People who have lost a leg above the knee need a joint that stays firm when they step on the heel, lets go without thought when they roll over the forefoot, and swings at their own pace. This product is a passive polycentric prosthetic knee joint for active adults. A specialist maker sells it through dealers to prosthetic workshops. The fitter there must be able to set it on the assembled leg with hand tools: separately for early bending, heel rise and return of the shin, and for how it takes the heel. Heel strike should feel cushioned, yet the knee must never fold under it. Wearers also kneel, squat and cycle, in rain and frost.

The maker has assembly and test rooms, machining, grinding and 3D printing. Its suppliers cast, forge, mould, form sheet, laminate composites, heat-treat, plate, and sell seals, springs and bearings.

| Need | Target or limit |
|---|---|
| Wearer | up to 125 kg |
| Strength | ISO 10328, level P6: proof force 2490 N through the heel, and 2263 N through the forefoot, 72 mm ahead of the shin tube's axis and 35 mm to the side; 3 million cycles |
| Squatting on both legs | 200 N m against the end of bending |
| Knee bend | at least 140° |
| Give under heel load | cushioned, at most 16° |
| Swing | controlled to 300°/s |
| Size, leg straight | 205 mm high, 80 mm wide, 100 mm deep |
| Mass | 900 g |
| Temperature | −15 to 50 °C |
| Socket side | male thread M36 × 1.5 |
| Shin side | takes a 30 mm tube |
| Volume | 1,500 a year |

# The design

Positions are in mm: x rearward from the shin tube's axis, z up from its clamp.

**1. Two load lines decide whether the knee holds**

I assume a hip 400 mm above the knee, a sole 350 mm below the clamp, a heel 50 mm behind the tube's axis and a forefoot 130 mm ahead of it. At knee height (z = 150) the load then passes 22 mm behind the axis at heel strike, and 58 mm ahead of it at push-off.

A four-bar knee is the simple choice. To hold at heel strike, a centre of rotation at knee height must lie more than 22 mm behind the axis. At push-off the load then passes 80 mm ahead of that centre, and the wearer has to overcome 1230 N × 80 mm = 98 N m from the hip. It also has no cushioning.

I take a six-bar linkage with seven pivots, A to G. When locked, its centre of rotation lies about 30 mm ahead of the axis and 105 mm below the clamp. The heel line passes behind that point and drives the linkage into its lock. The forefoot line passes ahead of it and draws the lock open.

**2. The lock stands 3° past dead centre and leans on rubber**

The short bottom link (F–G, 20 mm) rests 3° past dead centre, which costs a quarter of a degree of play at the knee. Its toe stands on a firm polyurethane bumper, 28.4 mm wide and 16.25 mm high. Once heel load has turned the link by 11°, the knee has given 5°. At 19° flats on the link's cheeks meet the chassis wall, and the knee stops at 14°. A 0.75 mm shim under the bumper sets where the lock lets go.

The bumper's back edge lies 11 mm ahead of F, so a second shim could turn the link by 0.75 / 11, or 3.9°: over dead centre, and the wearer would fall. A tongue on each side of the bumper therefore runs in a slot in the chassis wall, which has room for one shim or none. With a higher stack the tongues meet the wall, the bumper stands out and the cover doesn't close. The slot's 0.2 mm of play can cost about 1° of the 3.

**3. Friction would spoil the lock, so the pivots have needles**

Three degrees on a 20 mm link is only 1 mm off dead centre. In plain bushes on 10 mm axles, with friction of 0.1, the force can wander 0.5 mm at each pivot. F and G together could use up that millimetre, so every pivot gets full-complement needle bearings.

The forefoot proof load sizes them. It acts 64.5 mm ahead of E and draws the bottom link back to dead centre, where the link holds it on a lever of about 12.2 mm:

- F and G: 2263 × 64.5 / 12.2 = 12 kN, taken as 13, against 22.2 kN static for each pair.
- E: 12 + 2.3 = 14.3 kN, taken as 15, against 28 kN.
- D: about 8 kN (estimate), against 19 kN.

**4. The damper is a rack piston lying in the head**

A shin and foot of about 0.16 kg m² at 300°/s carry ½ × 0.16 × 5.24² = 2.2 J. Stopping that in 25° takes 5 N m at the knee. The damper shaft turns more slowly than the knee there, so it needs about 7 N m.

A rotary vane on A would fit. At 22 mm wide and 14.5 mm radius it gives 10 N m at 50 bar. But it must seal along straight edges and corners, in a housing split under pressure.

A piston has one round seal in a bore made from one side, so the head stays in one piece. An 18 mm piston at 50 bar pushes with 1270 N. On a 6 mm pitch radius that is 7.6 N m. Its stroke for 129° at A is 13.5 mm. Lying fore and aft, it makes the head 77.5 mm long. Tooth flanks are estimated at 1350 MPa, so shaft and rack are case-hardened.

Both sides of the piston displace the same volume. The foam compensator (1.3 cm³) only takes up thermal expansion, about 0.55 cm³ from −15 to 50 °C for 10 cm³ of oil.

**5. Three needles meter the swing**

- H and F meter bending. The piston covers H's port from about 60° of knee bend, and F then works alone against heel rise. As delivered, H opens 0.29 mm² and F 0.07 mm².
- E meters the return, with 0.56 mm². Over the last 11° the rack's rod covers its port and leaves a small groove, which cushions the end.
- Sharp-edged ports keep the damping nearly independent of oil temperature.
- Two relief balls in the piston open at 45 bar (28 N on 6.2 mm²), so a shut or clogged valve cannot break the teeth.
- A polyurethane plug in the balance unit, set by a screw, starts the return.

**6. A full bend ends on the back link**

At 160° the back link lies flat on the floor of the head's slot, 17 to 21 mm from B. Squatting puts at most 200 N m / 17 mm = 12 kN on B, against 19 kN. The link is about 15 × 15 mm there: at most 200 N m / 560 mm³ = 360 MPa. Aluminium 6061 (yield near 275 MPa) would bend, so the links, head and chassis are 7075-T6, which yields near 500 MPa.

**7. Width and connections**

Head, balance unit and bottom link are all 42 mm wide. The front links run outside the head, and the chassis walls outside the other two. At E and C the chassis ears and the front links' eyes share the same width, 68 mm. The tube sits in a split insert in a 32 mm receiver, closed by one M6 screw. The neck round it is 4.3 mm thick and sees 2263 × 80 mm / 4030 mm³ = 45 MPa, or about 50 beside its slit.

There is no wiring. A 5 mm hole in the chassis and a 2 mm slot in the bottom link are ready for the cable of an optional extension assist.

**Making, at 1,500 a year**

- Head, chassis and links: milled from billet or plate, the chassis turned first. No casting or forging tools are needed, and the cross bores of back link, bottom link and balance unit are each cut from one side.
- Axles, damper shaft and piston: turned, the last two also toothed, then hardened and ground. An axle is tight only on a raised land, so its raceways pass the hole unharmed.
- Valves, caps, plugs, washers and thrust rings: turned from bar.
- Bumper, promoter and cover: moulded in small tools, with snap barbs instead of screws.
- Shim, foam and labels: die cut. Relief springs: coiled from wire.
- Bought: needle bearings, O-rings, piston ring, balls, keys, passage plugs, locking pellet, thrust washers, M3 and M6 screws.

**Assembly and service**

1. Press F's bearings and the thrust rings into the bottom link. Put thrust rings and promoter into the balance unit.
2. Pin bottom link and balance unit to the back link at G and D; the bearings there follow their axles.
3. Build the head: piston, damper shaft with keyways upright, seals, bearings, valves, then their stop bushes and the check balls. Fill it with oil under vacuum and close it.
4. Bring the linkage into the chassis from behind. Fit the axles at F, E and C, and close E with its bearings.
5. Pin the head at B in the same way. Press the front links over their keys onto the damper shaft, and cap C.
6. Fit shim, bumper, cover, tube insert and clamp screw.

The fitter reaches all three valves from the sides, H under a sticker, and the promoter screw from the front. The cover levers off to change bumper or shim.

**Check against the brief**

| Target | Verdict |
|---|---|
| 125 kg, ISO 10328 P6 | Missed at full bend, where the back link yields near 280 of 700 N m; the rest to be tested. Bearings have 1.7 or more in hand at the forefoot proof force if both sides share it; what the heel proof force does to the pieces at the hard stop must still be worked out; the 35 mm side offset and 3 million cycles need the rig |
| Squatting, 200 N m | To be tested: 360 MPa in the back link and 12 kN at B are within static limits, but the link's fatigue life under repeated squats and the other pieces are not worked out at full bend. Kneeling and cycling aren't shown either: the floor's load on the bent joint and the damper's drag in pedalling have to be worked out |
| Bend 140° | Met by the linkage: 160°; to be checked with the pad on the shin tube, which ends the bend sooner |
| Heel give 16° | Met: 14° at the hard stop |
| Swing to 300°/s | To be tested; about 45 bar expected |
| 205 × 80 × 100 mm | Met: 184.5 × 71.2 × 88.5 mm |
| 900 g | Missed: about 964 g estimated |
| −15 to 50 °C | Oil volume met; damping and bumper to be tested |
| M36 × 1.5, 30 mm tube | Met |
| Settings by hand tools | Met: three valves, promoter screw, bumper and shim; F also acts a little in early bending |
| 1,500 a year | Suits these processes; not costed |

Weak spots, and what must change:

- The bend stop alone does not carry the standard's maximum-flexion load, 1750 N × 400 mm = 700 N m. The back link begins to yield near 280 N m, so the socket must land on the shin first. A pad on the shin tube must ensure that, between 140° and 160°; its place and strength have to be worked out and tested.
- The bumper's tongues keep out a second shim below it, but not one laid on top, under the toe. That too would defeat the lock and the wearer would fall. The fitter's instructions forbid it, but can't prevent it: the loose shim must go, for instance by moulding the bumper in two heights. The tongues are polyurethane: a trial must show that a second shim can't be forced in with hand tools. Heel load also squeezes the bumper at the toe's tip, by almost 4 mm at 11° and about 6 mm at the hard stop, and can press the tongues onto the slot's floor, 0.2 to 0.95 mm below them. The 3 million cycles must show that they don't tear off; if they do, the slot's floor must be lowered.
- Axles and needle bearings are bare steel, and no bearing is sealed against water. In rain they depend on their grease, which has to be tested. Rust at F and G would bring back the friction that spoils the lock, so both need seals, whose room and drag have to be worked out.
- The excess mass buys one-piece milled parts and steel axles. The chassis, the heaviest piece, is the first place to save: at least 64 g, and whatever pad and seals add, must come off it and the links, and the thinner walls must still pass P6.

The model that follows doesn't have the pad, the seals, the lower mass or the change to the shim yet, and needs all four before release.

design.py (build123d, millimetres) builds the pieces and their assembly, and ends with product, the parts list, where each made piece names the folder of its shop programs. Its other words: bodies: what moves as one, the first standing still; joins: how the copies of a body hold; joints: a tree, each at 0 in the pose drawn; holds_by: the pair that keeps a setting, or hand, or load; stops: copies that meet at the end of a range; loops: pins that close a linkage; couples: gears, screws, belts and cables; springs: their two ends; order: each copy with the way it comes from, and how far; show: about six seconds of the product at work; stands: false if it is held, hung or bolted down; mounted: what a wall, door or bench holds; bends: pressed aside as the other moves; part_of: the larger machine; carries: the load of its use; yearly: how many are made in a year; spec: the ratings, loads, sizes and flows of such a product. Part 1 of 3:

FILE: design.py
"""Seven-axis prosthetic knee with a geometric stance lock and hydraulic swing control, for wearers to 125 kg.

x points rearward, z up; all seven pivots run along y. Each link is built about one of its pivots.
"""
import math
from collections import namedtuple

from build123d import *


# ---------------------------------------------------------------- pivots (x, z), knee straight
A = (-16, 157)  # head, front links: the damper shaft
B = (10.5, 157)  # head, back link
C = (-24, 110.5)  # front links, balance unit
D = (6.5, 108.5)  # balance unit, back link
E = (-7.5, 96.5)  # balance unit, chassis: the alignment pivot
F = (5.5, 60)  # chassis, bottom link
G = (4, 80)  # bottom link, back link; 3 degrees past dead centre, so the locked knee has a quarter degree of play
FULL_FLEXION = 129  # degrees at A that bend the knee by 160; B then turns 187, and on the way C reaches 66, D 76, E 45, F 67 and G 98
STANCE_YIELD = 5  # degrees that A turns back as heel load presses the toe into the bumper: 11 at F, 5 at the knee
SWING_AT_F = 66.9  # where the bottom link turns back, at 87 degrees of knee flexion
STANCE_STOP = 19  # degrees at F, 14 at the knee: the bottom link's cheeks then meet the chassis wall

# ---------------------------------------------------------------- needle bearings: drawn cups with a full complement
CUP_L, CUP_WALL, NEEDLE_D = 10, 0.5, 1.5
MAIN_D, MAIN_CUP = 10, 14  # HN1010, at A, C, F and G: 11.1 kN static each
LINK_D, LINK_CUP = 9, 13  # F-910, at B and D: about 9.5 kN each
EAR_CUP_L, CUP_DISH_D, CUP_DISH_DEPTH, CUP_ROOM = 12, 7.6, 0.2, 11.2  # closed, at E: about 14 kN each; how far an axle may go in

# ---------------------------------------------------------------- seats, axles and widths
CUP_SUNK = 0.2
PRESS = 0.03  # the cups' seats are reamed this much under size (IT6); an axle's land is ground this much over, and its raceways (h5) pass the hole freely
LEAD_IN, HEAD_PLAY = 0.3, 0.2
WASHER_T, WASHER_RIM, END_PLAY = 0.5, 3, 0.1
RING_L, RING_RIM, SHAFT_PLAY = 1.2, 1.25, 0.1  # the bronze thrust rings: spigot, flange beyond it, and room round the axle
HALF = 21  # half the width of head, balance unit and bottom link
OUTER = HALF + WASHER_T + END_PLAY  # inner faces of front links and chassis
BACK_HALF = 7.5
FORK = BACK_HALF + WASHER_T + END_PLAY  # half the slots that the back link runs in
WIDE = 34  # half the width over the chassis ears and the lower eyes of the front links
AXLE_CHAMFER, AXLE_BORE, MAIN_BORE, CENTRE_D, LAND_RAMP = 0.5, 4, 5, 6.5, 0.5
SIDES = (-1, 1)  # copy 1 of a pair is on the left, copy 2 on the right
POINT = math.tan(math.radians(31))  # height of a drill's point for each mm of radius

# ---------------------------------------------------------------- head, about A
NOSE, TAIL, TOP, BOTTOM = -42, 35.5, 18, -13.5
SLOPE_FROM, SLOPE_TO = (13.5, TOP), (TAIL, 8.3)
TAIL_TOP_R, TAIL_BOTTOM_R, CHIN_R, NOSE_EDGE_R, HEAD_CHAMFER = 8, 12, 5.5, 2, 0.5
BOSS_X, BOSS_D, BOSS_PITCH, BOSS_H = -8.5, 36, 1.5, 9.5  # M36 x 1.5 of three- and four-prong socket adapters
BOSS_RELIEF_D, BOSS_RELIEF_H, BOSS_CHAMFER, PEAK = 33.8, 2.5, 1, TOP + BOSS_H
FACET_R, FACET_TO_R, FACET_DROP = 35, 41.5, 5.5  # the lathe tool takes the two front corners off
CHEEK_Z, CHEEK_ANGLE, CHEEK_FRONT_R = -2.4, 41, 5  # the slanted cheeks under the nose
RAMP_X, RAMP_ANGLE, RAMP_R = -18.5, 39, 4
FIN_SLOTS, FIN_PITCH, FIN_SLOT_W, FIN_DEPTH = 17, 2.1, 0.8, 3
FIN_RISE, FIN_LOWEST, FIN_RUN, FIN_END_X, FIN_SAW_R = 8.2, -8, 8, -24, 16
HEAD_SLOT = ((17.8, BOTTOM - 1), (17.8, 0), (14.1, 14), (12.5, TOP + 1))  # floor of the back link's slot; at full flexion the link lies flat on its last stretch, above the rack's bore
TICK_ANGLES, TICK_FROM, TICK_TO, TICK_W, TICK_DEPTH = (0, 45, 90, 135), 4.2, 5.4, 0.6, 0.28

# ---------------------------------------------------------------- damper, about A
CYL_Z, CYL_D, CYL_END, RACK_D, RACK_END = 5, 18, -8, 12, 13.8
MODULE, TEETH, PRESSURE_ANGLE, SHIFT, BACKLASH, PINION_W = 0.8, 15, 25, 0.15, 0.06, 12  # flanks bear 1350 MPa at 50 bar, roots 370; the relief valves allow no more
PITCH_R, TOOTH_PITCH = MODULE * TEETH / 2, math.pi * MODULE
RACK_LINE = PITCH_R + SHIFT * MODULE
RACK_GAPS = [(k + 1 / 6) * TOOTH_PITCH for k in range(-2, 6)]  # how far each gap lies behind A; the rack ends in the last
BYPASS_D, BYPASS_W = 18, 4  # a groove that leads the oil round the pinion
PISTON_BACK, PISTON_L, PISTON_PLAY, PISTON_CHAMFER = -8.8, 10.5, 0.03, 0.4
PISTON_LAND, PISTON_GROOVE_D, PISTON_GROOVE_W, PISTON_RING_T, PISTON_RING_W, PISTON_CORD = 1, 13.1, 2.2, 0.9, 2, 1.8  # groove to ISO 7425-1
PISTON_CROWN, PISTON_GROOVE = PISTON_BACK - PISTON_L, PISTON_BACK - PISTON_LAND - PISTON_GROOVE_W  # the long land between them shuts valve H's port, which the seal never reaches
RACK_TIP, RACK_NECK_D, RACK_NECK_L = RACK_GAPS[-1], 10, 2
CUSHION_D, CUSHION_DEPTH, CUSHION_L = 1.5, 0.25, 5.5  # the rod covers valve E's port for the last 11 degrees of extension, and leaves only this groove of 0.2 mm2
RELIEFS = {"flexion relief": (-3, -1.3, 1), "extension relief": (3, -1.3, -1)}  # y and z in the piston's crown, and the way along x that the ball lifts
RELIEF_DEPTH, RELIEF_BALL_D, RELIEF_LIFT = 9.5, 3.5, 0.4
SPRING_WIRE, SPRING_D, SPRING_COILS, SPRING_PRELOAD = 0.7, 4.4, 4, 2.3  # 12 N/mm: 28 N hold a relief ball shut up to 45 bar
SPRING_BORE = SPRING_D - 2 * SPRING_WIRE
BLEED_Y = -8.3  # a passage from the compensator's room to the left gallery, which is never under pressure
SHAFT_END_D, SHAFT_SEAT_D, SHAFT_PILOT_D, SHAFT_PILOT_L, SHAFT_CENTRE_BORE, SHAFT_CENTRE_DEPTH = 9.58, 9.5, 9.47, 2.5, 3, 8
KEY_W, KEY_L, KEY_CHAMFER, KEY_SUNK, KEY_PLAY = 2, 8, 0.2, 1.2, 0.2  # DIN 6885 A, square in section: they time the front links to the pinion, and the knurls carry the torque
KEY_Y, KEY_FLOOR = OUTER + END_PLAY + KEY_L / 2, SHAFT_END_D / 2 - KEY_SUNK
SEAL_WASHER_T, SEAL_WASHER_PLAY, SHAFT_CORD = 0.8, 0.08, 2.4  # play on the diameter, at shaft and bore: the gap that the O-ring has to bridge
DISC_D, DISC_T, DISC_PLAY = 22, 0.5, 0.2
PLUG_FLANGE_H, PLUG_SEAL_D, PLUG_LAND, PLUG_GROOVE_D, PLUG_GROOVE_W, PLUG_CORD = 1, 20.5, 0.8, 18.1, 2, 1.5
PLUG_THREAD, PLUG_PITCH, PLUG_L, PLUG_CUP_D, PLUG_CUP_DEPTH = 20, 1, 8, 15, 4
PLUG_PINS, PLUG_PIN_D, PIN_DEPTH = 6, 3, 2
PLUG_SEAL_DEPTH, PLUG_TAP_DEPTH, CYL_RUN_OUT, BOSS_FLOOR = 3.9, 9.5, 12.5, 11.6
FOAM_D, FOAM_T = 15.2, 7
CAP_AT, CAP_BORE, CAP_HEAD_H, CAP_THREAD, CAP_PITCH = (-15, 11.4), 8.5, 1.8, 8, 1  # (y, z) of the small cap beside the disc
CAP_THREAD_L, CAP_NOSE_D, CAP_L, CAP_SEAL_DEPTH, CAP_TAP_DEPTH = 3.6, 6.6, 10, 3.2, 8.3
CAP_PINS, CAP_PIN_D, CAP_PIN_DEPTH, CAP_STEM_D = 1.2, 1.2, 1.5, 2.5
SMALL_CORD, SMALL_GROOVE_W, SMALL_GLAND = 1, 1.3, 0.8
BUSH_SEAT_D, BUSH_BITE, BUSH_BORE, BUSH_L, BUSH_CHAMFER = 5, 0.04, 2.8, 1.5, 0.15  # pressed into a reamed hole: the seat of a ball, or the stop of a valve screw
GALLERY_D, CHAMBER_D, BALL_D, BALL_LIFT = 4.7, 5.2, 4.5, 0.8  # each gallery begins with a chamber, in which a check ball lies between its bush and the stem of the cap or plug
LEFT_GALLERY = ((NOSE, -15.7, 10.8), (11, -11.6, 12), 19)  # mouth, end, depth of the chamber; leads from valve E to the front chamber
RIGHT_GALLERY = ((13.5, 13.5, 12.5), (-27.2, 13.5, 12.5), 26)  # leads from valves F and H to the rear chamber
GALLERY_PLUG_D, GALLERY_THREAD, GALLERY_TAP_DEPTH, GALLERY_CORE_DEPTH, GALLERY_KEY, GALLERY_STEM_D, GALLERY_NOTCH_W = 7, 6, 7.5, 8.5, 2.5, 3.3, 7.8
PASSAGE_D, STOPPER_D, STOPPER_L, STOPPER_BITE = 2.2, 3, 3.6, 0.03
SIDE_PORT, SIDE_PORT_CONE, SIDE_PORT_SUNK = (-28.4, 1.4), 6.2, 1.7  # (x, z) of the stopped cross hole on the left
RISERS, RISER_FOOT = ((SIDE_PORT[0], -14), (-28, 12)), SIDE_PORT[1]  # (x, y) of the stopped holes from the top: to that cross hole, and past valves H and F
RETURN_PORT, STOPPER_SUNK, CROSS_DEPTH = (-7.4, 10.5), 0.1, 15
Needle = namedtuple("Needle", "port angle tip")  # the port's diameter, the slope of the needle's flank, and how far it stands in its port when shut
COARSE, FINE = Needle(1.5, 10, 0.8), Needle(1, 3.5, 1.2)  # even screwed home in a worn seat, the tips stay out of the piston's way
Valve = namedtuple("Valve", "x z side needle depth turns lean sunk", defaults=(0, 0))  # depth of the port; turns open as delivered; lean in plan, and depth of its spot face
VALVES = {"F": Valve(-30, 1, 1, FINE, 12.8, 0.75),  # 0.07 mm2
          "H": Valve(-27, 7, 1, COARSE, 12.8, 0.75),  # 0.29 mm2
          "E": Valve(12.5, 8.7, -1, COARSE, 16.9, 1.5, lean=12, sunk=0.7)}  # 0.56 mm2
VALVE_D, VALVE_THREAD, VALVE_PITCH, VALVE_TURNS, VALVE_FACE_D = BUSH_SEAT_D, 4, 0.5, 2, 6
VALVE_SHUT = BUSH_L + VALVE_TURNS * VALVE_PITCH  # how deep a shut screw's head lies; fully open, it meets its bush
VALVE_LAND, VALVE_HEAD_H, VALVE_RELIEF, VALVE_THREAD_END = 0.7, 2.6, 1.1, 6.2
NEEDLE_ROOT = 7  # where the needle begins under the head's top
VALVE_KEY, VALVE_KEY_DEPTH, VALVE_PILOT_DEPTH = 1.5, 1.8, 2.2
VALVE_BORE_DEPTH, VALVE_DRILL_DEPTH, VALVE_TAP_DEPTH, VALVE_CORE_DEPTH = 5.5, 6, 9.5, 10.3
STICKER_D, STICKER_T = 7.5, 0.3

# ---------------------------------------------------------------- front links, about A
UPPER_EYE_R, LOWER_EYE_R, SHANK_IN, SHANK_OUT = 11, 10, 23, 31
WAIST = ((8.6, -6), (3.6, -20), (0.6, -43))  # three points of the hollow rear edge
WAIST_R, BLEND_LAND, BLEND_OUT_R, BLEND_IN_R, LINK_EDGE_R = 6, 0.2, 1.5, 3, 1
AXLE_CAP_D, AXLE_CAP_T, AXLE_CAP_CHAMFER, AXLE_CAP_PLAY, AXLE_CAP_HUB = 16.4, 1.5, 0.7, 0.1, 9.6
AXLE_CAP_THREAD, AXLE_CAP_PITCH, AXLE_CAP_STUD, AXLE_CAP_PINS, AXLE_CAP_PIN_D = 6, 1, 8, 1.5, 1.8
NOSE_AXLE_HALF = 32.2

# ---------------------------------------------------------------- balance unit, about E
NOSE_R, LOBE_R, BELLY_R = 8.8, 10.8, 8.3
BALANCE_SLOT = ((-27, 16.7), (-13.5, 16.7), (6.5, 4.5), (6.5, -3), (0.5, -9))  # floor of the slot that the back link folds into
BALANCE_SLOT_R = 6
PROMOTER_AT, PROMOTER_ANGLE = (-13.8, 0.5), 39  # where its screw enters the underside, and its lean from upright
PROMOTER_HEAD_D, PROMOTER_HEAD_H, PROMOTER_PROUD, PROMOTER_TURNS = 10, 2.5, 0.5, 2
PROMOTER_THREAD, PROMOTER_PITCH, PROMOTER_SCREW_L, PROMOTER_TAP_DEPTH = 8, 0.75, 8.1, 10.3
PROMOTER_ROOM_D, PROMOTER_ROOM_DEPTH = 8.6, 16  # beyond the thread, where the plug may bulge
PROMOTER_RECESS = PROMOTER_HEAD_H - PROMOTER_PROUD + PROMOTER_TURNS * PROMOTER_PITCH
PELLET_D, PELLET_L, PELLET_HOLE_D, PELLET_SUNK, PELLET_Z = 2, 1.5, 1.8, 1.2, -6  # keeps the screw's setting
PROMOTER_SLOT_W, PROMOTER_SLOT_DEPTH, PROMOTER_SOCKET_D, PROMOTER_SOCKET_DEPTH = 1.5, 1.3, 3, 3.5
PROMOTER_D, PROMOTER_L, PROMOTER_STUD_D, PROMOTER_BARB_D, PROMOTER_STUD_L, PROMOTER_DRAFT = 6.8, 13.5, 3.1, 3.5, 3, 0.3

# ---------------------------------------------------------------- back link, about D
BACK_TOP_R, BACK_FOOT_R = 7.5, 9
BACK_REAR = (((15.5, 28), 15), ((11.5, -4), 50))  # corners of the rear edge, with their radii; the edge stands out farthest where it lands on the flexion stop
BACK_SCOOP = ((-3.2, 42.5), (0.2, 28.5), (-9, 5.5))
BACK_WAIST = ((-9.5, -3), (-5.9, -13), (-10.2, -23))  # clears the balance unit's belly when the locked knee yields
BACK_CORNER_R, BACK_EDGE_R = 4, 1
BACK_SEATS = ((B, LINK_D), (D, LINK_D), (G, MAIN_D))

# ---------------------------------------------------------------- bottom link, about F
BOTTOM_R, TOE_HALF, TOE_TIP, TOE_DROP, TOE_R, TOE_ROOT_R = 10, 13, -20.5, 8, 2, 6.5
STOP_FROM, STOP_TO, STOP_R = 72, 78, 1.5  # the heights between which the cheeks' flats meet the chassis wall
CABLE_SLOT_W, CABLE_BED_R, CABLE_NIPPLE_D, CABLE_NIPPLE_AT = 2, 9, 4, (-12, -3)  # for the optional extension assist

# ---------------------------------------------------------------- chassis, about the tube's axis
TUBE_D, RECEIVER_D, RECEIVER_DEPTH = 30, 32, 23  # a 30 mm shin tube, in a split insert
COLLAR_R, NECK_R, NECK_Z, BLANK_R = 20.5, 20.3, 22.5, 40
NECK_FOOT, NECK_HEAD, NECK_LOW_R, NECK_HIGH_R, CONE_TO = 18.8, 24.5, 7, 7, (BLANK_R, 56.5)
LUG_R, LUG_FOOT, LUG_LOW, LUG_HIGH, LUG_ANGLE = 30.5, 20, 5.9, 11, 12
CLAMP_AT, CLAMP_SEAT, CLAMP_HEAD_ROOM, CLAMP_CLEAR, CLAMP_THREAD, CLAMP_PITCH, CLAMP_SCREW_L = (23, 8.6), -11.8, 10.5, 6.6, 6, 1, 25
SLIT_W, SLIT_TOP, SLIT_FLOOR, RECEIVER_CHAMFER = 3, 33, 12, 0.5
CUP_SEAT_D, CUP_SEAT_TOP, CABLE_HOLE_D = 26, 30.5, 5  # for the optional extension assist
FRONT, REAR, SIDE, PAD, EAR_R = -22, 21, 28.5, 31, 10.8
FRONT_KNEE, FRONT_KNEE_R, FRONT_EDGE_R, PAD_EDGE_R, EAR_EDGE_R, COVE_R = 94, 20, 2.5, 0.8, 1, 1.5
REAR_EDGE, REAR_CORNER_R, LOW_EDGE = ((3, 97), (9.6, 73), (REAR, 51)), 10, 36
PAD_EDGE = ((-18, 96), (-9.3, 64), (8, 37))
WALL_BACK, FLOOR, FLOOR_R = -16, 42, 6.5
NOTCH_Z, NOTCH_R = 85, 3
POCKET_HALF, POCKET_Z, POCKET_BACK, POCKET_R, WINDOW_TO = 14, 35, -5, 3, 77
END_WASHER_D, END_WASHER_T, END_SCREW, END_PITCH, END_SCREW_L, END_SCREW_HEAD = 11, 2.2, 3, 0.5, 8, 6.72
BOTTOM_HALF, BOTTOM_SEATS = PAD - END_WASHER_T, ((-1, MAIN_D), (1, 9.5))  # the bottom axle goes in from the left, until its shoulder meets the right wall
INSERT_PLAY, INSERT_SLIT = 0.04, 2.5

# ---------------------------------------------------------------- bumper and cover
SHIM_T, SHIM_L, SHIM_HALF, SHIM_CORNER_R = 0.75, 15.2, 10.8, 1
BUMPER_FRONT, BUMPER_CORE_D, BUMPER_CORES, BUMPER_CHAMFER, BUMPER_PLAY, DRAFT = -18.5, 3.5, 7.5, 1.8, 0.2, 0.6
BUMPER_TOP, BUMPER_HALF, BUMPER_LEAD_IN = F[1] - TOE_DROP, POCKET_HALF + 0.2, 0.5  # snug between the pocket's sides, and free to bulge behind the cover
CATCH, CATCH_L, CATCH_H, CATCH_LAND, CATCH_DROP = 0.5, 3.5, 2.5, 0.5, 2  # a barb on each side of the bumper snaps behind the chassis wall; it is levered out
CATCH_X = WALL_BACK - POCKET_BACK + BUMPER_PLAY  # the barbs' faces, from the bumper's back
TONGUE_HALF, TONGUE_H, TONGUE_TOP = POCKET_HALF + 2, 2, 43.5  # a tongue on each side of the bumper runs in a slot in the chassis wall
TONGUE_SLOT_H = TONGUE_H + SHIM_T + 2 * BUMPER_PLAY  # room for one shim or none: a second could lift the toe over dead centre
COVER_T, COVER_HALF, COVER_TOP, COVER_SHOULDER, COVER_WAIST, COVER_TIP = 2, 24.7, 80.5, 76.5, 51, 26
COVER_FLANK, COVER_CORNER_R, COVER_WAIST_R, COVER_TIP_R, COVER_EDGE_R = (16.3, 36.2), 5, 25, 4, 1.2
COVER_PINS, COVER_HOLE_D, COVER_HOLE_DROP, COVER_PIN_D, COVER_PIN_T, COVER_PIN_L = (18, 47), 3, 0.8, 2.9, 1, 8.5  # the holes are slotted downward, so that the pins can swing out
HOOK_W, HOOK_T, HOOK_L, HOOK_PLAY, COVER_PLAY = 12, 1, 2.5, 0.55, 0.05  # the hook has room to tilt
BARB, BARB_RUN = 0.6, 0.4  # the pins' barbs slope behind: levered at its tip, the cover lets go and tilts off its hook
PIN_ROOT, HOOK_ROOT, HOOK_TOP = WALL_BACK - FRONT + COVER_PLAY, WALL_BACK - FRONT + HOOK_PLAY, WINDOW_TO - COVER_PLAY
FOOT_L, FOOT_T, FOOT_H, FOOT_Y = 1.2, 1.2, 2, 10  # stand on the pocket's floor, and keep the cover up


# ================================================================ helpers
def rel(point, origin):
    return (point[0] - origin[0], point[1] - origin[1])


def tangent(p, r, q, s, side):
    """The ends of the line that touches two circles on one side."""
    a = math.atan2(q[1] - p[1], q[0] - p[0]) + side * math.acos((r - s) / math.dist(p, q))
    return (p[0] + r * math.cos(a), p[1] + r * math.sin(a)), (q[0] + s * math.cos(a), q[1] + s * math.sin(a))


def corners(sketch, *points):
    return [sketch.vertices().sort_by_distance((*p, 0))[0] for p in points]


def belt(*eyes):
    """The outline of a belt round circles (centre, radius), listed anticlockwise."""
    runs = [tangent(*a, *b, -1) for a, b in zip(eyes, eyes[1:] + eyes[:1])]
    with BuildSketch() as outline:
        with BuildLine():
            for (start, end), (onward, _) in zip(runs, runs[1:] + runs[:1]):
                TangentArc(end, onward, tangent=Line(start, end) % 1)
        make_face()
    return outline.sketch


def turned(points):
    """A solid of revolution about z, from (diameter, z) points."""
    with BuildPart() as solid:
        with BuildSketch(Plane.XZ):
            Polygon(*[(d / 2, z) for d, z in points], align=None)
        revolve(axis=Axis.Z)
    return solid.part


def stepped(*steps, mouth=0.0, point=False):
    """A hole down from z = 0 in steps of (diameter, depth), with a chamfer at its mouth and a flat floor or a drill's point."""
    first = steps[0][0]
    points, depth = [(0, 0), (first + 2 * mouth, 0)], mouth
    for d, deep in steps:
        points += [(d, -depth), (d, -deep)]
        depth = deep
    return turned([*dict.fromkeys(points), (0, -depth - point * POINT * steps[-1][0] / 2)])


def seat(d, half, centre=0.0):
    """A reamed hole along y, with a lead-in at both ends."""
    big = d + 2 * LEAD_IN
    return Pos(0, centre, 0) * Rot(90, 0, 0) * turned([(0, -half), (big, -half), (d, LEAD_IN - half), (d, half - LEAD_IN), (big, half), (0, half)])


def across(x, y, z, side):
    """A place whose z axis points out to the right (side 1) or the left (-1)."""
    return Pos(x, y, z) * Rot(-90 * side, 0, 0)


def along(x, y, z, way):
    """A place whose z axis points rearward (way 1) or forward (-1)."""
    return Pos(x, y, z) * Rot(0, 90 * way, 0)


def at(pivot, y=0.0):
    return Pos(pivot[0], y, pivot[1])


def hexagon(af):
    with BuildSketch() as socket:
        RegularPolygon(af / 2, 6, major_radius=False)
    return socket.sketch


def slab(sketch, y0, y1):
    """A side view (x, z), extruded from y0 to y1."""
    with BuildPart() as solid:
        with BuildSketch(Plane.XZ.offset(-y1)):
            add(sketch)
        extrude(amount=y1 - y0, dir=(0, -1, 0))
    return solid.part


def rims(part, *levels):
    """The edges that lie in the planes y = level."""
    return [e for e in part.edges() if any(all(abs(e.position_at(t).Y - y) < 1e-4 for t in (0, 0.5, 1)) for y in levels)]


# ================================================================ head and damper
def cheek_height(y):
    """The underside of the nose at y."""
    return max(BOTTOM, CHEEK_Z - (HALF - abs(y)) * math.tan(math.radians(CHEEK_ANGLE)))


def fin_slots():
    """Each slot's y, the height at which it leaves the front face, and its floor."""
    for k in range(FIN_SLOTS):
        y = (k - (FIN_SLOTS - 1) / 2) * FIN_PITCH
        slant = CHEEK_Z - (HALF - abs(y)) * math.tan(math.radians(CHEEK_ANGLE))
        yield y, max(FIN_LOWEST, slant + FIN_RISE), cheek_height(y) + FIN_DEPTH


def head_outline():
    with BuildSketch() as side:
        Polygon((NOSE, BOTTOM), (TAIL, BOTTOM), SLOPE_TO, SLOPE_FROM, (NOSE, TOP), align=None)
        fillet(corners(side, (NOSE, BOTTOM)), CHIN_R)
        fillet(corners(side, (TAIL, BOTTOM)), TAIL_BOTTOM_R)
        fillet(corners(side, SLOPE_TO), TAIL_TOP_R)
    return side.sketch


def cheek_plane():
    """Square to the right cheek's slope; its y axis points into the metal."""
    lean = math.radians(CHEEK_ANGLE)
    return Plane((0, HALF, CHEEK_Z), x_dir=(1, 0, 0), z_dir=(0, -math.cos(lean), -math.sin(lean)))


def cheek_outline():
    room = -BOTTOM
    ramp_end = (RAMP_X + room / math.tan(math.radians(RAMP_ANGLE)), -room)
    with BuildSketch() as cut:
        Polygon((NOSE, 0), (NOSE, CHEEK_FRONT_R + 1), (NOSE - 2, CHEEK_FRONT_R + 1), (NOSE - 2, -room), ramp_end, (RAMP_X, 0), align=None)
        fillet(corners(cut, (NOSE, 0)), CHEEK_FRONT_R)
        fillet(corners(cut, (RAMP_X, 0)), RAMP_R)
    return cut.sketch


def head_skin():
    """The head with its cheeks, before fins, slot and holes."""
    with BuildPart() as cheek:
        with BuildSketch(cheek_plane()):
            add(cheek_outline())
        extrude(amount=30, both=True)
    with BuildPart() as head:
        add(slab(head_outline(), -HALF, HALF))
        chamfer(rims(head, -HALF, HALF), HEAD_CHAMFER)
        with BuildSketch(Plane.XY.offset(BOTTOM - 1)) as plan:
            with Locations((NOSE, 0)):
                Rectangle(TAIL - NOSE + 1, 2 * HALF, align=(Align.MIN, Align.CENTER))
            fillet(plan.vertices().group_by(Axis.X)[0], NOSE_EDGE_R)
        extrude(amount=TOP - BOTTOM + 2, mode=Mode.INTERSECT)
        add([cheek.part, cheek.part.mirror(Plane.XZ)], mode=Mode.SUBTRACT)
    return head.part


def plug_port(sunk, *further):
    floor = sunk + PLUG_FLANGE_H
    steps = [(PLUG_SEAL_D, sunk + PLUG_SEAL_DEPTH), (PLUG_THREAD, sunk + PLUG_TAP_DEPTH), *further]
    return stepped((DISC_D, floor)) + Pos(0, 0, -floor) * stepped(*[(d, depth - floor) for d, depth in steps], mouth=LEAD_IN)


def valve_mouth(valve):
    """The place of a valve's bore; z points out of it."""
    return Pos(valve.x, valve.side * HALF, valve.z) * Rot(0, 0, valve.lean) * across(0, 0, 0, valve.side) * Pos(0, 0, -valve.sunk)


def valve_seat(needle):
    """How deep the edge lies on which a needle shuts."""
    return VALVE_CORE_DEPTH + POINT * (VALVE_THREAD - VALVE_PITCH - needle.port) / 2


def valve_port(valve):
    steps = (VALVE_D, VALVE_BORE_DEPTH), (GALLERY_D, VALVE_DRILL_DEPTH), (VALVE_THREAD, VALVE_TAP_DEPTH), (VALVE_THREAD - VALVE_PITCH, VALVE_CORE_DEPTH)
    spot_face = Pos(0, 0, VALVE_FACE_D) * stepped((VALVE_FACE_D, VALVE_FACE_D))
    return valve_mouth(valve) * (spot_face + stepped(*steps, mouth=LEAD_IN, point=True) + stepped((valve.needle.port, valve.depth), point=True))


def passage(start, end):
    """A place at a drilling's mouth; z points out of it."""
    return Plane(start, z_dir=Vector(start) - Vector(end)).location


def ball_height(d, bore):
    """How far a ball's centre stands off the edge of a hole that it lies in."""
    return math.sqrt(d**2 - bore**2) / 2


def ball_depth(chamber):
    """How deep a check ball lies when it is open."""
    return chamber - ball_height(BALL_D, BUSH_BORE) - BALL_LIFT


def gallery(start, end, chamber):
    return passage(start, end) * (stepped((CHAMBER_D, chamber), point=True) + stepped((BUSH_SEAT_D, chamber + BUSH_L), (GALLERY_D, math.dist(start, end)), point=True))


def bleed_ends():
    """From the floor of the compensator's room to the middle of the left gallery."""
    start, end = Vector(LEFT_GALLERY[0]), Vector(LEFT_GALLERY[1])
    return (BOSS_X, BLEED_Y, PEAK - BOSS_FLOOR), tuple(start + (end - start) * (BOSS_X - start.X) / (end.X - start.X))


def make_head():
    with BuildPart() as head:
        add(head_skin())
        with Locations((BOSS_X, 0, 0)):
            add(turned([(2 * FACET_R, TOP), (2 * FACET_TO_R, TOP - FACET_DROP), (2 * FACET_TO_R, TOP + 1), (2 * FACET_R, TOP + 1)]), mode=Mode.SUBTRACT)
            add(turned([(0, TOP), (BOSS_RELIEF_D, TOP), (BOSS_RELIEF_D, TOP + BOSS_RELIEF_H), (BOSS_D, TOP + BOSS_RELIEF_H), (BOSS_D, PEAK - BOSS_CHAMFER), (BOSS_D - 2 * BOSS_CHAMFER, PEAK), (0, PEAK)]))
        # cooling fins: each slot runs out on the saw's radius
        saw_cuts = []
        for y, mouth, floor in fin_slots():
            with BuildSketch(mode=Mode.PRIVATE) as slot:
                with BuildLine():
                    Polyline((FIN_END_X + FIN_SAW_R, floor - FIN_SAW_R), (NOSE - 1, floor - FIN_SAW_R), (NOSE - 1, mouth), (NOSE, mouth), (NOSE + FIN_RUN, floor), (FIN_END_X, floor))
                    RadiusArc((FIN_END_X, floor), (FIN_END_X + FIN_SAW_R, floor - FIN_SAW_R), FIN_SAW_R)
                make_face()
            saw_cuts.append(slab(slot.sketch, y - FIN_SLOT_W / 2, y + FIN_SLOT_W / 2))
        add(saw_cuts, mode=Mode.SUBTRACT)
        # fork for the back link, and the two bearing bores
        with BuildSketch(Plane.XZ):
            Polygon(*HEAD_SLOT[::-1], (TAIL + 1, BOTTOM - 1), (TAIL + 1, TOP + 1), align=None)
        extrude(amount=FORK, both=True, mode=Mode.SUBTRACT)
        add([seat(MAIN_CUP - PRESS, HALF), at(rel(B, A)) * seat(LINK_CUP - PRESS, HALF)], mode=Mode.SUBTRACT)
        # cylinder with the rack's guide, the way round the pinion, and the compensator's room in the boss
        add(along(NOSE, 0, CYL_Z, -1) * plug_port(DISC_T, (PLUG_THREAD - PLUG_PITCH, DISC_T + CYL_RUN_OUT)), mode=Mode.SUBTRACT)
        mouth = NOSE + DISC_T + CYL_RUN_OUT
        add(along(mouth, 0, CYL_Z, -1) * stepped((CYL_D, CYL_END - mouth), (RACK_D, RACK_END - mouth), mouth=LEAD_IN), mode=Mode.SUBTRACT)
        Cylinder(BYPASS_D / 2, BYPASS_W, rotation=(90, 0, 0), mode=Mode.SUBTRACT)
        add(Pos(BOSS_X, 0, PEAK) * plug_port(0, (PLUG_THREAD - PLUG_PITCH, BOSS_FLOOR)), mode=Mode.SUBTRACT)
        add(passage(*bleed_ends()) * Pos(0, 0, PASSAGE_D) * stepped((PASSAGE_D, PASSAGE_D + math.dist(*bleed_ends())), point=True), mode=Mode.SUBTRACT)
        # extension circuit: rear chamber, valve E, left gallery, check ball, riser, cross hole, front chamber
        add(along(NOSE, *CAP_AT, -1) * stepped((CAP_BORE, CAP_SEAL_DEPTH), (CAP_THREAD, CAP_TAP_DEPTH), (CAP_THREAD - CAP_PITCH, CAP_L), mouth=LEAD_IN), mode=Mode.SUBTRACT)
        add(gallery(*LEFT_GALLERY), mode=Mode.SUBTRACT)
        add([Pos(x, y, TOP) * stepped((STOPPER_D, STOPPER_SUNK + STOPPER_L), (PASSAGE_D, TOP - RISER_FOOT), point=True) for x, y in RISERS], mode=Mode.SUBTRACT)
        add(across(SIDE_PORT[0], -HALF, SIDE_PORT[1], -1) * stepped((STOPPER_D, SIDE_PORT_SUNK + STOPPER_L), (PASSAGE_D, CROSS_DEPTH), mouth=(SIDE_PORT_CONE - STOPPER_D) / 2, point=True), mode=Mode.SUBTRACT)
        # flexion circuit: front chamber, valves F and H, riser, right gallery, check ball, cross hole, rear chamber
        x, y, z = RIGHT_GALLERY[0]
        steps = (GALLERY_PLUG_D, VALVE_HEAD_H), (GALLERY_THREAD, GALLERY_TAP_DEPTH), (GALLERY_THREAD - VALVE_PITCH, GALLERY_CORE_DEPTH)
        add([along(x, y, z, 1) * stepped(*steps, mouth=LEAD_IN, point=True), gallery(*RIGHT_GALLERY)], mode=Mode.SUBTRACT)
        with BuildSketch(Plane.YZ.offset(x)):
            SlotCenterPoint((y, TOP), (y, z), GALLERY_NOTCH_W)
        extrude(amount=TAIL, mode=Mode.SUBTRACT)
        add(across(RETURN_PORT[0], HALF, RETURN_PORT[1], 1) * stepped((STOPPER_D, STOPPER_SUNK + STOPPER_L), (PASSAGE_D, CROSS_DEPTH), point=True), mode=Mode.SUBTRACT)
        add([valve_port(valve) for valve in VALVES.values()], mode=Mode.SUBTRACT)
        # ticks round valve E, an eighth of a turn apart
        with BuildSketch(Plane.XZ.offset(HALF)):
            with Locations(VALVES["E"][:2]), PolarLocations((TICK_FROM + TICK_TO) / 2, len(TICK_ANGLES), angular_range=TICK_ANGLES[-1], endpoint=True):
                SlotCenterToCenter(TICK_TO - TICK_FROM, TICK_W)
        extrude(amount=-TICK_DEPTH, taper=45, mode=Mode.SUBTRACT)
    return head.part


def pinion_outline():
    """Involute teeth, in mesh with the rack above them."""
    alpha = math.radians(PRESSURE_ANGLE)
    base, root, tip = PITCH_R * math.cos(alpha), RACK_LINE - 1.25 * MODULE, RACK_LINE + MODULE
    involute = lambda a: math.tan(a) - a
    thick = (TOOTH_PITCH / 2 + 2 * SHIFT * MODULE * math.tan(alpha) - BACKLASH) / (2 * PITCH_R)
    half = lambda r: thick + involute(alpha) - involute(math.acos(min(base / r, 1)))
    polar = lambda r, a: (r * math.cos(a), r * math.sin(a))
    flank = [base + (tip - base) * t for t in (0, 0.1, 0.3, 0.6, 1)]
    step = 2 * math.pi / TEETH
    with BuildSketch() as wheel:
        with BuildLine():
            for k in range(TEETH):
                a = math.pi / 2 - RACK_GAPS[0] / PITCH_R + k * step
                Line(polar(root, a - half(root)), polar(base, a - half(base)))
                Spline(*[polar(r, a - half(r)) for r in flank])
                ThreePointArc(polar(tip, a - half(tip)), polar(tip, a), polar(tip, a + half(tip)))
                Spline(*[polar(r, a + half(r)) for r in flank[::-1]])
                Line(polar(base, a + half(base)), polar(root, a + half(root)))
                ThreePointArc(polar(root, a + half(root)), polar(root, a + step / 2), polar(root, a + step - half(root)))
        make_face()
    return wheel.sketch


def shaft_profile():
    """(diameter, z) of one half, from its end: pilot, knurl and journal."""
    pilot = SHANK_OUT - SHAFT_PILOT_L
    return [(SHAFT_PILOT_D - 2 * AXLE_CHAMFER, SHANK_OUT), (SHAFT_PILOT_D, SHANK_OUT - AXLE_CHAMFER), (SHAFT_PILOT_D, pilot), (SHAFT_END_D, pilot - LEAD_IN), (SHAFT_END_D, OUTER), (MAIN_D, HALF)]


def make_damper_shaft():
    """Its keys find the front links' keyways before the knurls bite; its pinion drives the piston"""
    half = shaft_profile()
    with BuildPart() as shaft:
        add(turned([(0, SHANK_OUT), *half, *[(d, -z) for d, z in half[::-1]], (0, -SHANK_OUT)]))
        extrude(pinion_outline(), amount=PINION_W / 2, both=True)
        with Locations(Pos(0, 0, SHANK_OUT), Pos(0, 0, -SHANK_OUT) * Rot(180, 0, 0)):
            add(stepped((SHAFT_CENTRE_BORE, SHAFT_CENTRE_DEPTH), mouth=(CENTRE_D - SHAFT_CENTRE_BORE) / 2, point=True), mode=Mode.SUBTRACT)
        with BuildSketch(Plane.XZ.offset(-KEY_FLOOR)), Locations((0, -KEY_Y), (0, KEY_Y)):
            SlotOverall(KEY_L, KEY_W, rotation=90)
        extrude(amount=-KEY_W, mode=Mode.SUBTRACT)
    return shaft.part


def piston_profile():
    """(diameter, place along the cylinder), from the front."""
    d, rod, small = CYL_D - PISTON_PLAY, RACK_D - PISTON_PLAY, CYL_D - PISTON_PLAY - 2 * PISTON_CHAMFER
    land, neck = PISTON_GROOVE + PISTON_GROOVE_W, PISTON_BACK + RACK_NECK_L
    return [(0, PISTON_CROWN), (small, PISTON_CROWN), (d, PISTON_CROWN + PISTON_CHAMFER), (d, PISTON_GROOVE), (PISTON_GROOVE_D, PISTON_GROOVE), (PISTON_GROOVE_D, land), (d, land),
            (d, PISTON_BACK - PISTON_CHAMFER), (small, PISTON_BACK), (RACK_NECK_D, PISTON_BACK), (RACK_NECK_D, neck), (rod, neck), (rod, RACK_TIP - LEAD_IN), (rod - 2 * LEAD_IN, RACK_TIP), (0, RACK_TIP)]


def cushion_centre(out=0.0):
    """(y, z) of the middle of the cushion groove's round, in line with valve E's port."""
    radius, angle = (RACK_D - PISTON_PLAY + CUSHION_D) / 2 - CUSHION_DEPTH + out, math.asin(2 * (VALVES["E"].z - CYL_Z) / RACK_D)
    return -radius * math.cos(angle), radius * math.sin(angle)


def make_piston():
    """Piston and rack in one, along x. Its front land shuts valve H's port from 60 degrees of knee flexion on"""
    line, slope = RACK_LINE - CYL_Z, math.tan(math.radians(PRESSURE_ANGLE))
    with BuildPart() as piston:
        add(Rot(0, 90, 0) * turned(piston_profile()))
        with Locations((PISTON_BACK, 0, line - MODULE)):
            Box(2 * RACK_END, CYL_D, CYL_D, align=(Align.MIN, Align.CENTER, Align.MAX), mode=Mode.SUBTRACT)
        with BuildSketch(Plane.XZ):
            with Locations(*[(x, line) for x in RACK_GAPS]):
                wide, narrow = TOOTH_PITCH / 4 + 1.1 * MODULE * slope, TOOTH_PITCH / 4 - 1.25 * MODULE * slope
                Polygon((-wide, -1.1 * MODULE), (wide, -1.1 * MODULE), (narrow, 1.25 * MODULE), (-narrow, 1.25 * MODULE), align=None)
        extrude(amount=RACK_D, both=True, mode=Mode.SUBTRACT)
        # rooms of the two relief valves, open under the rack, and the cushion groove
        with Locations(*[along(PISTON_CROWN, y, z, -1) for y, z, _ in RELIEFS.values()]):
            add(stepped((BUSH_SEAT_D, BUSH_L), (GALLERY_D, RELIEF_DEPTH), (BUSH_BORE, PISTON_L), mouth=BUSH_CHAMFER), mode=Mode.SUBTRACT)
        add(along(RACK_TIP, *cushion_centre(), 1) * stepped((CUSHION_D, CUSHION_L)), mode=Mode.SUBTRACT)
    return piston.part


def bush_profile():
    d = BUSH_SEAT_D + BUSH_BITE
    return [(BUSH_BORE, 0), (d - 2 * BUSH_CHAMFER, 0), (d, -BUSH_CHAMFER), (d, BUSH_CHAMFER - BUSH_L), (d - 2 * BUSH_CHAMFER, -BUSH_L), (BUSH_BORE, -BUSH_L)]


def make_valve_bush():
    """It fits either way round. As a seat, its edge is coined by a tap on the ball; over a valve screw, the key goes through it"""
    return turned(bush_profile())


def spring_length():
    """As fitted, between a relief ball and the far end of its room."""
    return RELIEF_DEPTH - BUSH_L - ball_height(RELIEF_BALL_D, BUSH_BORE) - ball_height(RELIEF_BALL_D, SPRING_BORE)


def make_relief_spring():
    return ring(SPRING_BORE, SPRING_D, spring_length())


def seal_washer_sizes():
    return MAIN_D + SEAL_WASHER_PLAY, MAIN_CUP - PRESS - SEAL_WASHER_PLAY, SEAL_WASHER_T


def ring(bore, d, t):
    return turned([(bore, 0), (d, 0), (d, t), (bore, t)])


def make_seal_washer():
    """A wall of a shaft seal's gland: one slips in against the pinion, one lies on the bearing's cup, 3.15 apart"""
    return ring(*seal_washer_sizes())


def plug_profile():
    flange, land, groove = DISC_D - 0.1, PLUG_SEAL_D - 0.06, -PLUG_FLANGE_H - PLUG_LAND
    return [(flange - 0.4, 0), (flange, -0.2), (flange, -PLUG_FLANGE_H), (land, -PLUG_FLANGE_H), (land, groove), (PLUG_GROOVE_D, groove), (PLUG_GROOVE_D, groove - PLUG_GROOVE_W),
            (PLUG_THREAD, groove - PLUG_GROOVE_W), (PLUG_THREAD, 0.6 - PLUG_L), (PLUG_THREAD - 1.2, -PLUG_L)]


def make_cylinder_plug():
    """One closes the cylinder under the black disc, one the compensator's room"""
    with BuildPart() as plug:
        add(turned([(0, 0), *plug_profile(), (PLUG_CUP_D, -PLUG_L), (PLUG_CUP_D, PLUG_CUP_DEPTH - PLUG_L), (0, PLUG_CUP_DEPTH - PLUG_L)]))
        with PolarLocations(PLUG_PINS, 2):
            add(stepped((PLUG_PIN_D, PIN_DEPTH), point=True), mode=Mode.SUBTRACT)
    return plug.part


def cap_profile():
    head, root, thread = CAP_BORE - 0.06, CAP_BORE - 2 * SMALL_GLAND, -CAP_HEAD_H - SMALL_GROOVE_W
    return [(head - 0.4, 0), (head, -0.2), (head, -CAP_HEAD_H), (root, -CAP_HEAD_H), (root, thread), (CAP_THREAD, thread), (CAP_THREAD, thread - CAP_THREAD_L + 0.7),
            (CAP_NOSE_D, thread - CAP_THREAD_L), (CAP_NOSE_D, -CAP_L), (CAP_STEM_D, -CAP_L), (CAP_STEM_D, BALL_D / 2 - ball_depth(LEFT_GALLERY[2]))]


def make_gallery_cap():
    """Its stem limits the lift of the extension circuit's check ball"""
    with BuildPart() as cap:
        profile = cap_profile()
        add(turned([(0, 0), *profile, (0, profile[-1][1])]))
        with PolarLocations(CAP_PINS, 2):
            add(stepped((CAP_PIN_D, CAP_PIN_DEPTH), point=True), mode=Mode.SUBTRACT)
    return cap.part


def sealed_screw_profile(bore, thread_d):
    """A head with an O-ring's groove, and a fine thread."""
    head, root, relief = bore - 0.06, bore - 2 * SMALL_GLAND, thread_d - 1.6 * VALVE_PITCH
    groove, thread = -VALVE_LAND - SMALL_GROOVE_W, -VALVE_HEAD_H - VALVE_RELIEF
    return [(head - 0.2, 0), (head, -0.1), (head, -VALVE_LAND), (root, -VALVE_LAND), (root, groove), (head, groove), (head, -VALVE_HEAD_H), (relief, -VALVE_HEAD_H), (relief, thread),
            (thread_d, thread), (thread_d, -VALVE_THREAD_END)]


def socket_screw(profile, key):
    with BuildPart() as screw:
        add(turned([(0, 0), *profile, (0, profile[-1][1])]))
        add(stepped((key, VALVE_PILOT_DEPTH), point=True), mode=Mode.SUBTRACT)
        extrude(hexagon(key), amount=-VALVE_KEY_DEPTH, mode=Mode.SUBTRACT)
    return screw.part


def valve_profile(needle):
    """The needle is as thick as its port where it shuts."""
    seat, taper = valve_seat(needle) - VALVE_SHUT, 2 * math.tan(math.radians(needle.angle))
    return [*sealed_screw_profile(VALVE_D, VALVE_THREAD), *[(needle.port + taper * (seat - depth), -depth) for depth in (NEEDLE_ROOT, seat + needle.tip)]]


def make_valve_screw():
    """H and E. Its needle throttles the sharp edge of the port, so the damping hardly changes with the oil's temperature"""
    return socket_screw(valve_profile(COARSE), VALVE_KEY)


def make_fine_valve_screw():
    """F works alone past 60 degrees, where the linkage has slowed the piston to less than half: it opens a quarter as far as H"""
    return socket_screw(valve_profile(FINE), VALVE_KEY)


def gallery_plug_profile():
    return [*sealed_screw_profile(GALLERY_PLUG_D, GALLERY_THREAD), (GALLERY_STEM_D, (GALLERY_STEM_D - GALLERY_THREAD) / 2 - VALVE_THREAD_END),
            (GALLERY_STEM_D, BALL_D / 2 - ball_depth(RIGHT_GALLERY[2]))]


def make_gallery_plug():
    """Screwed home on its shoulder; its stem limits the lift of the flexion circuit's check ball"""
    return socket_screw(gallery_plug_profile(), GALLERY_KEY)


def disc(d, t):
    with BuildPart() as blank:
        Cylinder(d / 2, t, align=(Align.CENTER, Align.CENTER, Align.MIN))
    return blank.part


def make_front_disc():
    return disc(DISC_D - DISC_PLAY, DISC_T)


def make_valve_sticker():
    return disc(STICKER_D, STICKER_T)


def make_compensator():
    return disc(FOAM_D, FOAM_T)  # closed-cell nitrile: it gives way by 0.25 cm3 for each 30 degrees that the oil warms


# ================================================================ links
def front_link_outline():
    low = rel(C, A)
    upper, lower = tangent((0, 0), UPPER_EYE_R, low, LOWER_EYE_R, -1)
    with BuildSketch() as side:
        with BuildLine():
            Polyline(WAIST[0], (0, 0), upper, lower, low, WAIST[2])
            ThreePointArc(*WAIST)
        make_face()
        Circle(UPPER_EYE_R)
        with Locations(low):
            Circle(LOWER_EYE_R)
        fillet(corners(side, WAIST[0], WAIST[2]), WAIST_R)
    return side.sketch


def blend_turn(rise):
    """The angle through which each of a boss's two blends turns."""
    return math.acos(1 - rise / (BLEND_OUT_R + BLEND_IN_R))


def raised_eye(eye_r, rise):
    """A boss about z on the plane z = 0, whose flank flows over into the plane."""
    radius, turn = eye_r + BLEND_LAND, blend_turn(rise)
    middle = (radius + BLEND_OUT_R * math.sin(turn), rise - BLEND_OUT_R * (1 - math.cos(turn)))
    foot = (radius + (BLEND_OUT_R + BLEND_IN_R) * math.sin(turn), 0)
    with BuildPart() as boss:
        with BuildSketch(Plane.XZ):
            with BuildLine():
                Polyline(foot, (foot[0], -1), (0, -1), (0, rise), (radius, rise))
                TangentArc((radius, rise), middle, tangent=(1, 0))
                TangentArc(foot, middle, tangent=(-1, 0))
            make_face()
        revolve(axis=Axis.Z)
    return boss.part


def keyway_outline():
    with BuildSketch() as keyway:
        SlotCenterPoint((0, 0), (0, KEY_FLOOR + KEY_W), KEY_W)
        split(bisect_by=Plane.XZ, keep=Keep.BOTTOM)
    return keyway.sketch

def make_right_front_link():
    low = rel(C, A)
    with BuildPart() as link:
        with Locations((0, (SHANK_IN + SHANK_OUT) / 2, -20)):
            Box(80, SHANK_OUT - SHANK_IN, 120)
        add(across(0, SHANK_IN, 0, -1) * raised_eye(UPPER_EYE_R, SHANK_IN - OUTER))
        add(across(low[0], SHANK_IN, low[1], -1) * raised_eye(LOWER_EYE_R, SHANK_IN - OUTER))
        add(across(low[0], SHANK_OUT, low[1], 1) * raised_eye(LOWER_EYE_R, WIDE - SHANK_OUT))
        add(slab(front_link_outline(), HALF, WIDE + 1), mode=Mode.INTERSECT)
        walls = [f for f in link.faces() if abs(f.normal_at().Y) < 1e-6]
        fillet([e for f in walls for e in f.edges() if abs(e.tangent_at(0.5).Y) < 0.999], LINK_EDGE_R)
        add(seat(SHAFT_SEAT_D, (SHANK_OUT - OUTER) / 2, (SHANK_OUT + OUTER) / 2), mode=Mode.SUBTRACT)
        add(at(low) * seat(MAIN_CUP - PRESS, (WIDE - OUTER) / 2, (WIDE + OUTER) / 2), mode=Mode.SUBTRACT)
        # a blind keyway from the inner face
        add(slab(keyway_outline(), HALF, KEY_Y + KEY_L / 2 + KEY_PLAY), mode=Mode.SUBTRACT)
    return link.part


def make_left_front_link():
    with BuildPart() as link:
        add(mirror(make_right_front_link(), Plane.XZ, mode=Mode.PRIVATE))
    return link.part


def balance_outline():
    return belt((rel(C, E), NOSE_R), ((0, 0), BELLY_R), (rel(D, E), LOBE_R))


def balance_slot():
    with BuildSketch() as slot:
        Polygon(*BALANCE_SLOT, (30, BALANCE_SLOT[-1][1]), (30, 30), (BALANCE_SLOT[0][0], 30), align=None)
        fillet(corners(slot, *BALANCE_SLOT[2:4]), BALANCE_SLOT_R)
    return slot.sketch


def promoter_place(depth):
    """So far up the promoter's hole; z points out of it."""
    return at(PROMOTER_AT) * Rot(0, 180 + PROMOTER_ANGLE, 0) * Pos(0, 0, -depth)


def make_balance_unit():
    with BuildPart() as unit:
        add(slab(balance_outline(), -HALF, HALF))
        chamfer(rims(unit, -HALF, HALF), LEAD_IN)
        add(slab(balance_slot(), -FORK, FORK), mode=Mode.SUBTRACT)
        add([seat(MAIN_D, HALF - RING_L), at(rel(C, E)) * seat(MAIN_D, HALF), at(rel(D, E)) * seat(LINK_CUP - PRESS, HALF)], mode=Mode.SUBTRACT)
        add([across(0, side * HALF, 0, side) * stepped((MAIN_CUP - PRESS, RING_L), mouth=LEAD_IN) for side in SIDES], mode=Mode.SUBTRACT)  # for the thrust rings
        steps = (PROMOTER_HEAD_D + HEAD_PLAY, PROMOTER_RECESS), (PROMOTER_THREAD, PROMOTER_TAP_DEPTH), (PROMOTER_ROOM_D, PROMOTER_ROOM_DEPTH)
        add(promoter_place(-1) * stepped(*[(d, depth + 1) for d, depth in steps]), mode=Mode.SUBTRACT)
    return unit.part


def promoter_screw_profile():
    relief, end = PROMOTER_THREAD - 1.6 * PROMOTER_PITCH, -PROMOTER_SCREW_L
    return [(PROMOTER_HEAD_D - 1, 0), (PROMOTER_HEAD_D, -0.5), (PROMOTER_HEAD_D, -PROMOTER_HEAD_H), (relief, -PROMOTER_HEAD_H), (relief, -PROMOTER_HEAD_H - 1.5), (PROMOTER_THREAD, -PROMOTER_HEAD_H - 1.5),
            (PROMOTER_THREAD, end + 0.6), (PROMOTER_THREAD - 1.2, end)]


def make_promoter_screw():
    with BuildPart() as screw:
        add(turned([(0, 0), *promoter_screw_profile(), (0, -PROMOTER_SCREW_L)]))
        add(Pos(0, 0, -PROMOTER_SCREW_L) * Rot(180, 0, 0) * stepped((PROMOTER_SOCKET_D, PROMOTER_SOCKET_DEPTH), mouth=LEAD_IN, point=True), mode=Mode.SUBTRACT)
        add(along(PROMOTER_THREAD / 2, 0, PELLET_Z, 1) * stepped((PELLET_HOLE_D, PELLET_SUNK), point=True), mode=Mode.SUBTRACT)
        Box(2 * PROMOTER_HEAD_D, PROMOTER_SLOT_W, 2 * PROMOTER_SLOT_DEPTH, mode=Mode.SUBTRACT)
    return screw.part


def make_promoter():
    """A spring of 95 Shore A that the back link presses from about 45 degrees of knee flexion: with 2 N m at 60 degrees it limits heel rise and starts the return"""
    third = PROMOTER_STUD_L / 3
    barbs = [(d, PROMOTER_L + k * third) for k in (1, 2) for d in (PROMOTER_STUD_D, PROMOTER_BARB_D)]
    top = PROMOTER_L + PROMOTER_STUD_L
    return turned([(0, 0), (PROMOTER_D - PROMOTER_DRAFT, 0), (PROMOTER_D, PROMOTER_L), (PROMOTER_STUD_D, PROMOTER_L), *barbs, (PROMOTER_STUD_D - 0.6, top), (0, top)])


def back_link_outline():
    top, foot = rel(B, D), rel(G, D)
    (upper, upper_r), (lower, lower_r) = BACK_REAR
    with BuildSketch() as side:
        with BuildLine():
            Polyline(BACK_WAIST[2], tangent(BACK_WAIST[2], 0, foot, BACK_FOOT_R, -1)[1], foot, tangent(foot, BACK_FOOT_R, lower, 0, -1)[0], lower, upper,
                     tangent(upper, 0, top, BACK_TOP_R, -1)[1], top, tangent(top, BACK_TOP_R, BACK_SCOOP[0], 0, -1)[0], BACK_SCOOP[0])
            ThreePointArc(*BACK_SCOOP)
            Line(BACK_SCOOP[2], BACK_WAIST[0])
            ThreePointArc(*BACK_WAIST)
        make_face()
        with Locations(top):
            Circle(BACK_TOP_R)
        with Locations(foot):
            Circle(BACK_FOOT_R)
        fillet(corners(side, upper), upper_r)
        fillet(corners(side, lower), lower_r)
        fillet(corners(side, BACK_SCOOP[0], BACK_SCOOP[2], BACK_WAIST[0], BACK_WAIST[2]), BACK_CORNER_R)
    return side.sketch


def make_back_link():
    with BuildPart() as link:
        add(slab(back_link_outline(), -BACK_HALF, BACK_HALF))
        fillet(rims(link, -BACK_HALF, BACK_HALF), BACK_EDGE_R)
        add([at(rel(p, D)) * seat(d, BACK_HALF) for p, d in BACK_SEATS], mode=Mode.SUBTRACT)
    return link.part


def web_outline():
    """What the fork's slot leaves: the hub and the toe."""
    return belt(((0, 0), BOTTOM_R), ((TOE_TIP, TOE_R - TOE_DROP), TOE_R))


def fork_outline():
    """A cheek, drawn out in front to the flat that stops the stance yield."""
    flat = [Vector(rel((WALL_BACK + STOP_R, z), F)).rotate(Axis.Z, -STANCE_STOP) for z in (STOP_TO, STOP_FROM)]
    return belt(((0, 0), BOTTOM_R), (rel(G, F), BOTTOM_R), *[((p.X, p.Y), STOP_R) for p in flat])


def bottom_link_outline():
    nose = (TOE_TIP, TOE_R - TOE_DROP)
    with BuildSketch() as side:
        Polygon((TOE_TIP, -TOE_DROP), (0, -TOE_DROP), *tangent((0, 0), BOTTOM_R, nose, TOE_R, -1), nose, align=None)
        with Locations(nose):
            Circle(TOE_R)
        add(fork_outline())
        fillet(corners(side, (-BOTTOM_R, BOTTOM_R / 2), (-BOTTOM_R / 2, -TOE_DROP)), TOE_ROOT_R)
    return side.sketch


def cable_bed():
    """What the cable's slot leaves: the cable runs out behind the bumper, and lies on the round as the knee bends"""
    corner = (-CABLE_BED_R, -CABLE_BED_R)
    with BuildSketch() as bed:
        with Locations(corner):
            Rectangle(40, 40, align=Align.MIN)
        fillet(corners(bed, corner), CABLE_BED_R)
    return bed.sketch


def make_bottom_link():
    """A fork round the back link's foot, with a toe that stands on the bumper"""
    with BuildPart() as link:
        add([slab(fork_outline(), -HALF, HALF), slab(bottom_link_outline(), -TOE_HALF, TOE_HALF)])
        with BuildSketch(Plane.XZ):
            Rectangle(80, 80)
            add(web_outline(), mode=Mode.SUBTRACT)
        extrude(amount=FORK, both=True, mode=Mode.SUBTRACT)
        add([seat(MAIN_CUP - PRESS, HALF), at(rel(G, F)) * seat(MAIN_CUP - PRESS, HALF)], mode=Mode.SUBTRACT)
        # slot and seat for the nipple of the optional extension assist's cable
        with BuildSketch(Plane.XZ):
            Rectangle(80, 80)
            add(cable_bed(), mode=Mode.SUBTRACT)
        extrude(amount=CABLE_SLOT_W / 2, both=True, mode=Mode.SUBTRACT)
        with Locations(at(CABLE_NIPPLE_AT)):
            Cylinder(CABLE_NIPPLE_D / 2, 2 * TOE_HALF, rotation=(90, 0, 0), mode=Mode.SUBTRACT)
    return link.part


# ================================================================ chassis, bumper, cover
def chassis_turned_outline():
    """(r, z) of the turned blank: clamp lug, neck and cone."""
    with BuildSketch() as half:
        Polygon((0, 0), (LUG_FOOT, 0), (LUG_R, LUG_LOW), (LUG_R, LUG_HIGH), (NECK_R, NECK_FOOT), (NECK_R, NECK_HEAD), CONE_TO, (BLANK_R, E[1] + EAR_R + 1), (0, E[1] + EAR_R + 1), align=None)
        fillet(corners(half, (NECK_R, NECK_FOOT)), NECK_LOW_R)
        fillet(corners(half, (NECK_R, NECK_HEAD)), NECK_HIGH_R)
    return half.sketch


def collar_outline():
    """The collar from below: round in front, drawn out to the clamp lug behind."""
    a = math.radians(LUG_ANGLE)
    x, y = COLLAR_R * math.sin(a), COLLAR_R * math.cos(a)
    tip = (LUG_R + 1, y - (LUG_R + 1 - x) * math.tan(a))
    with BuildSketch() as plan:
        with BuildLine():
            ThreePointArc((x, y), (-COLLAR_R, 0), (x, -y))
            Polyline((x, -y), (tip[0], -tip[1]), tip, (x, y))
        make_face()
    return plan.sketch
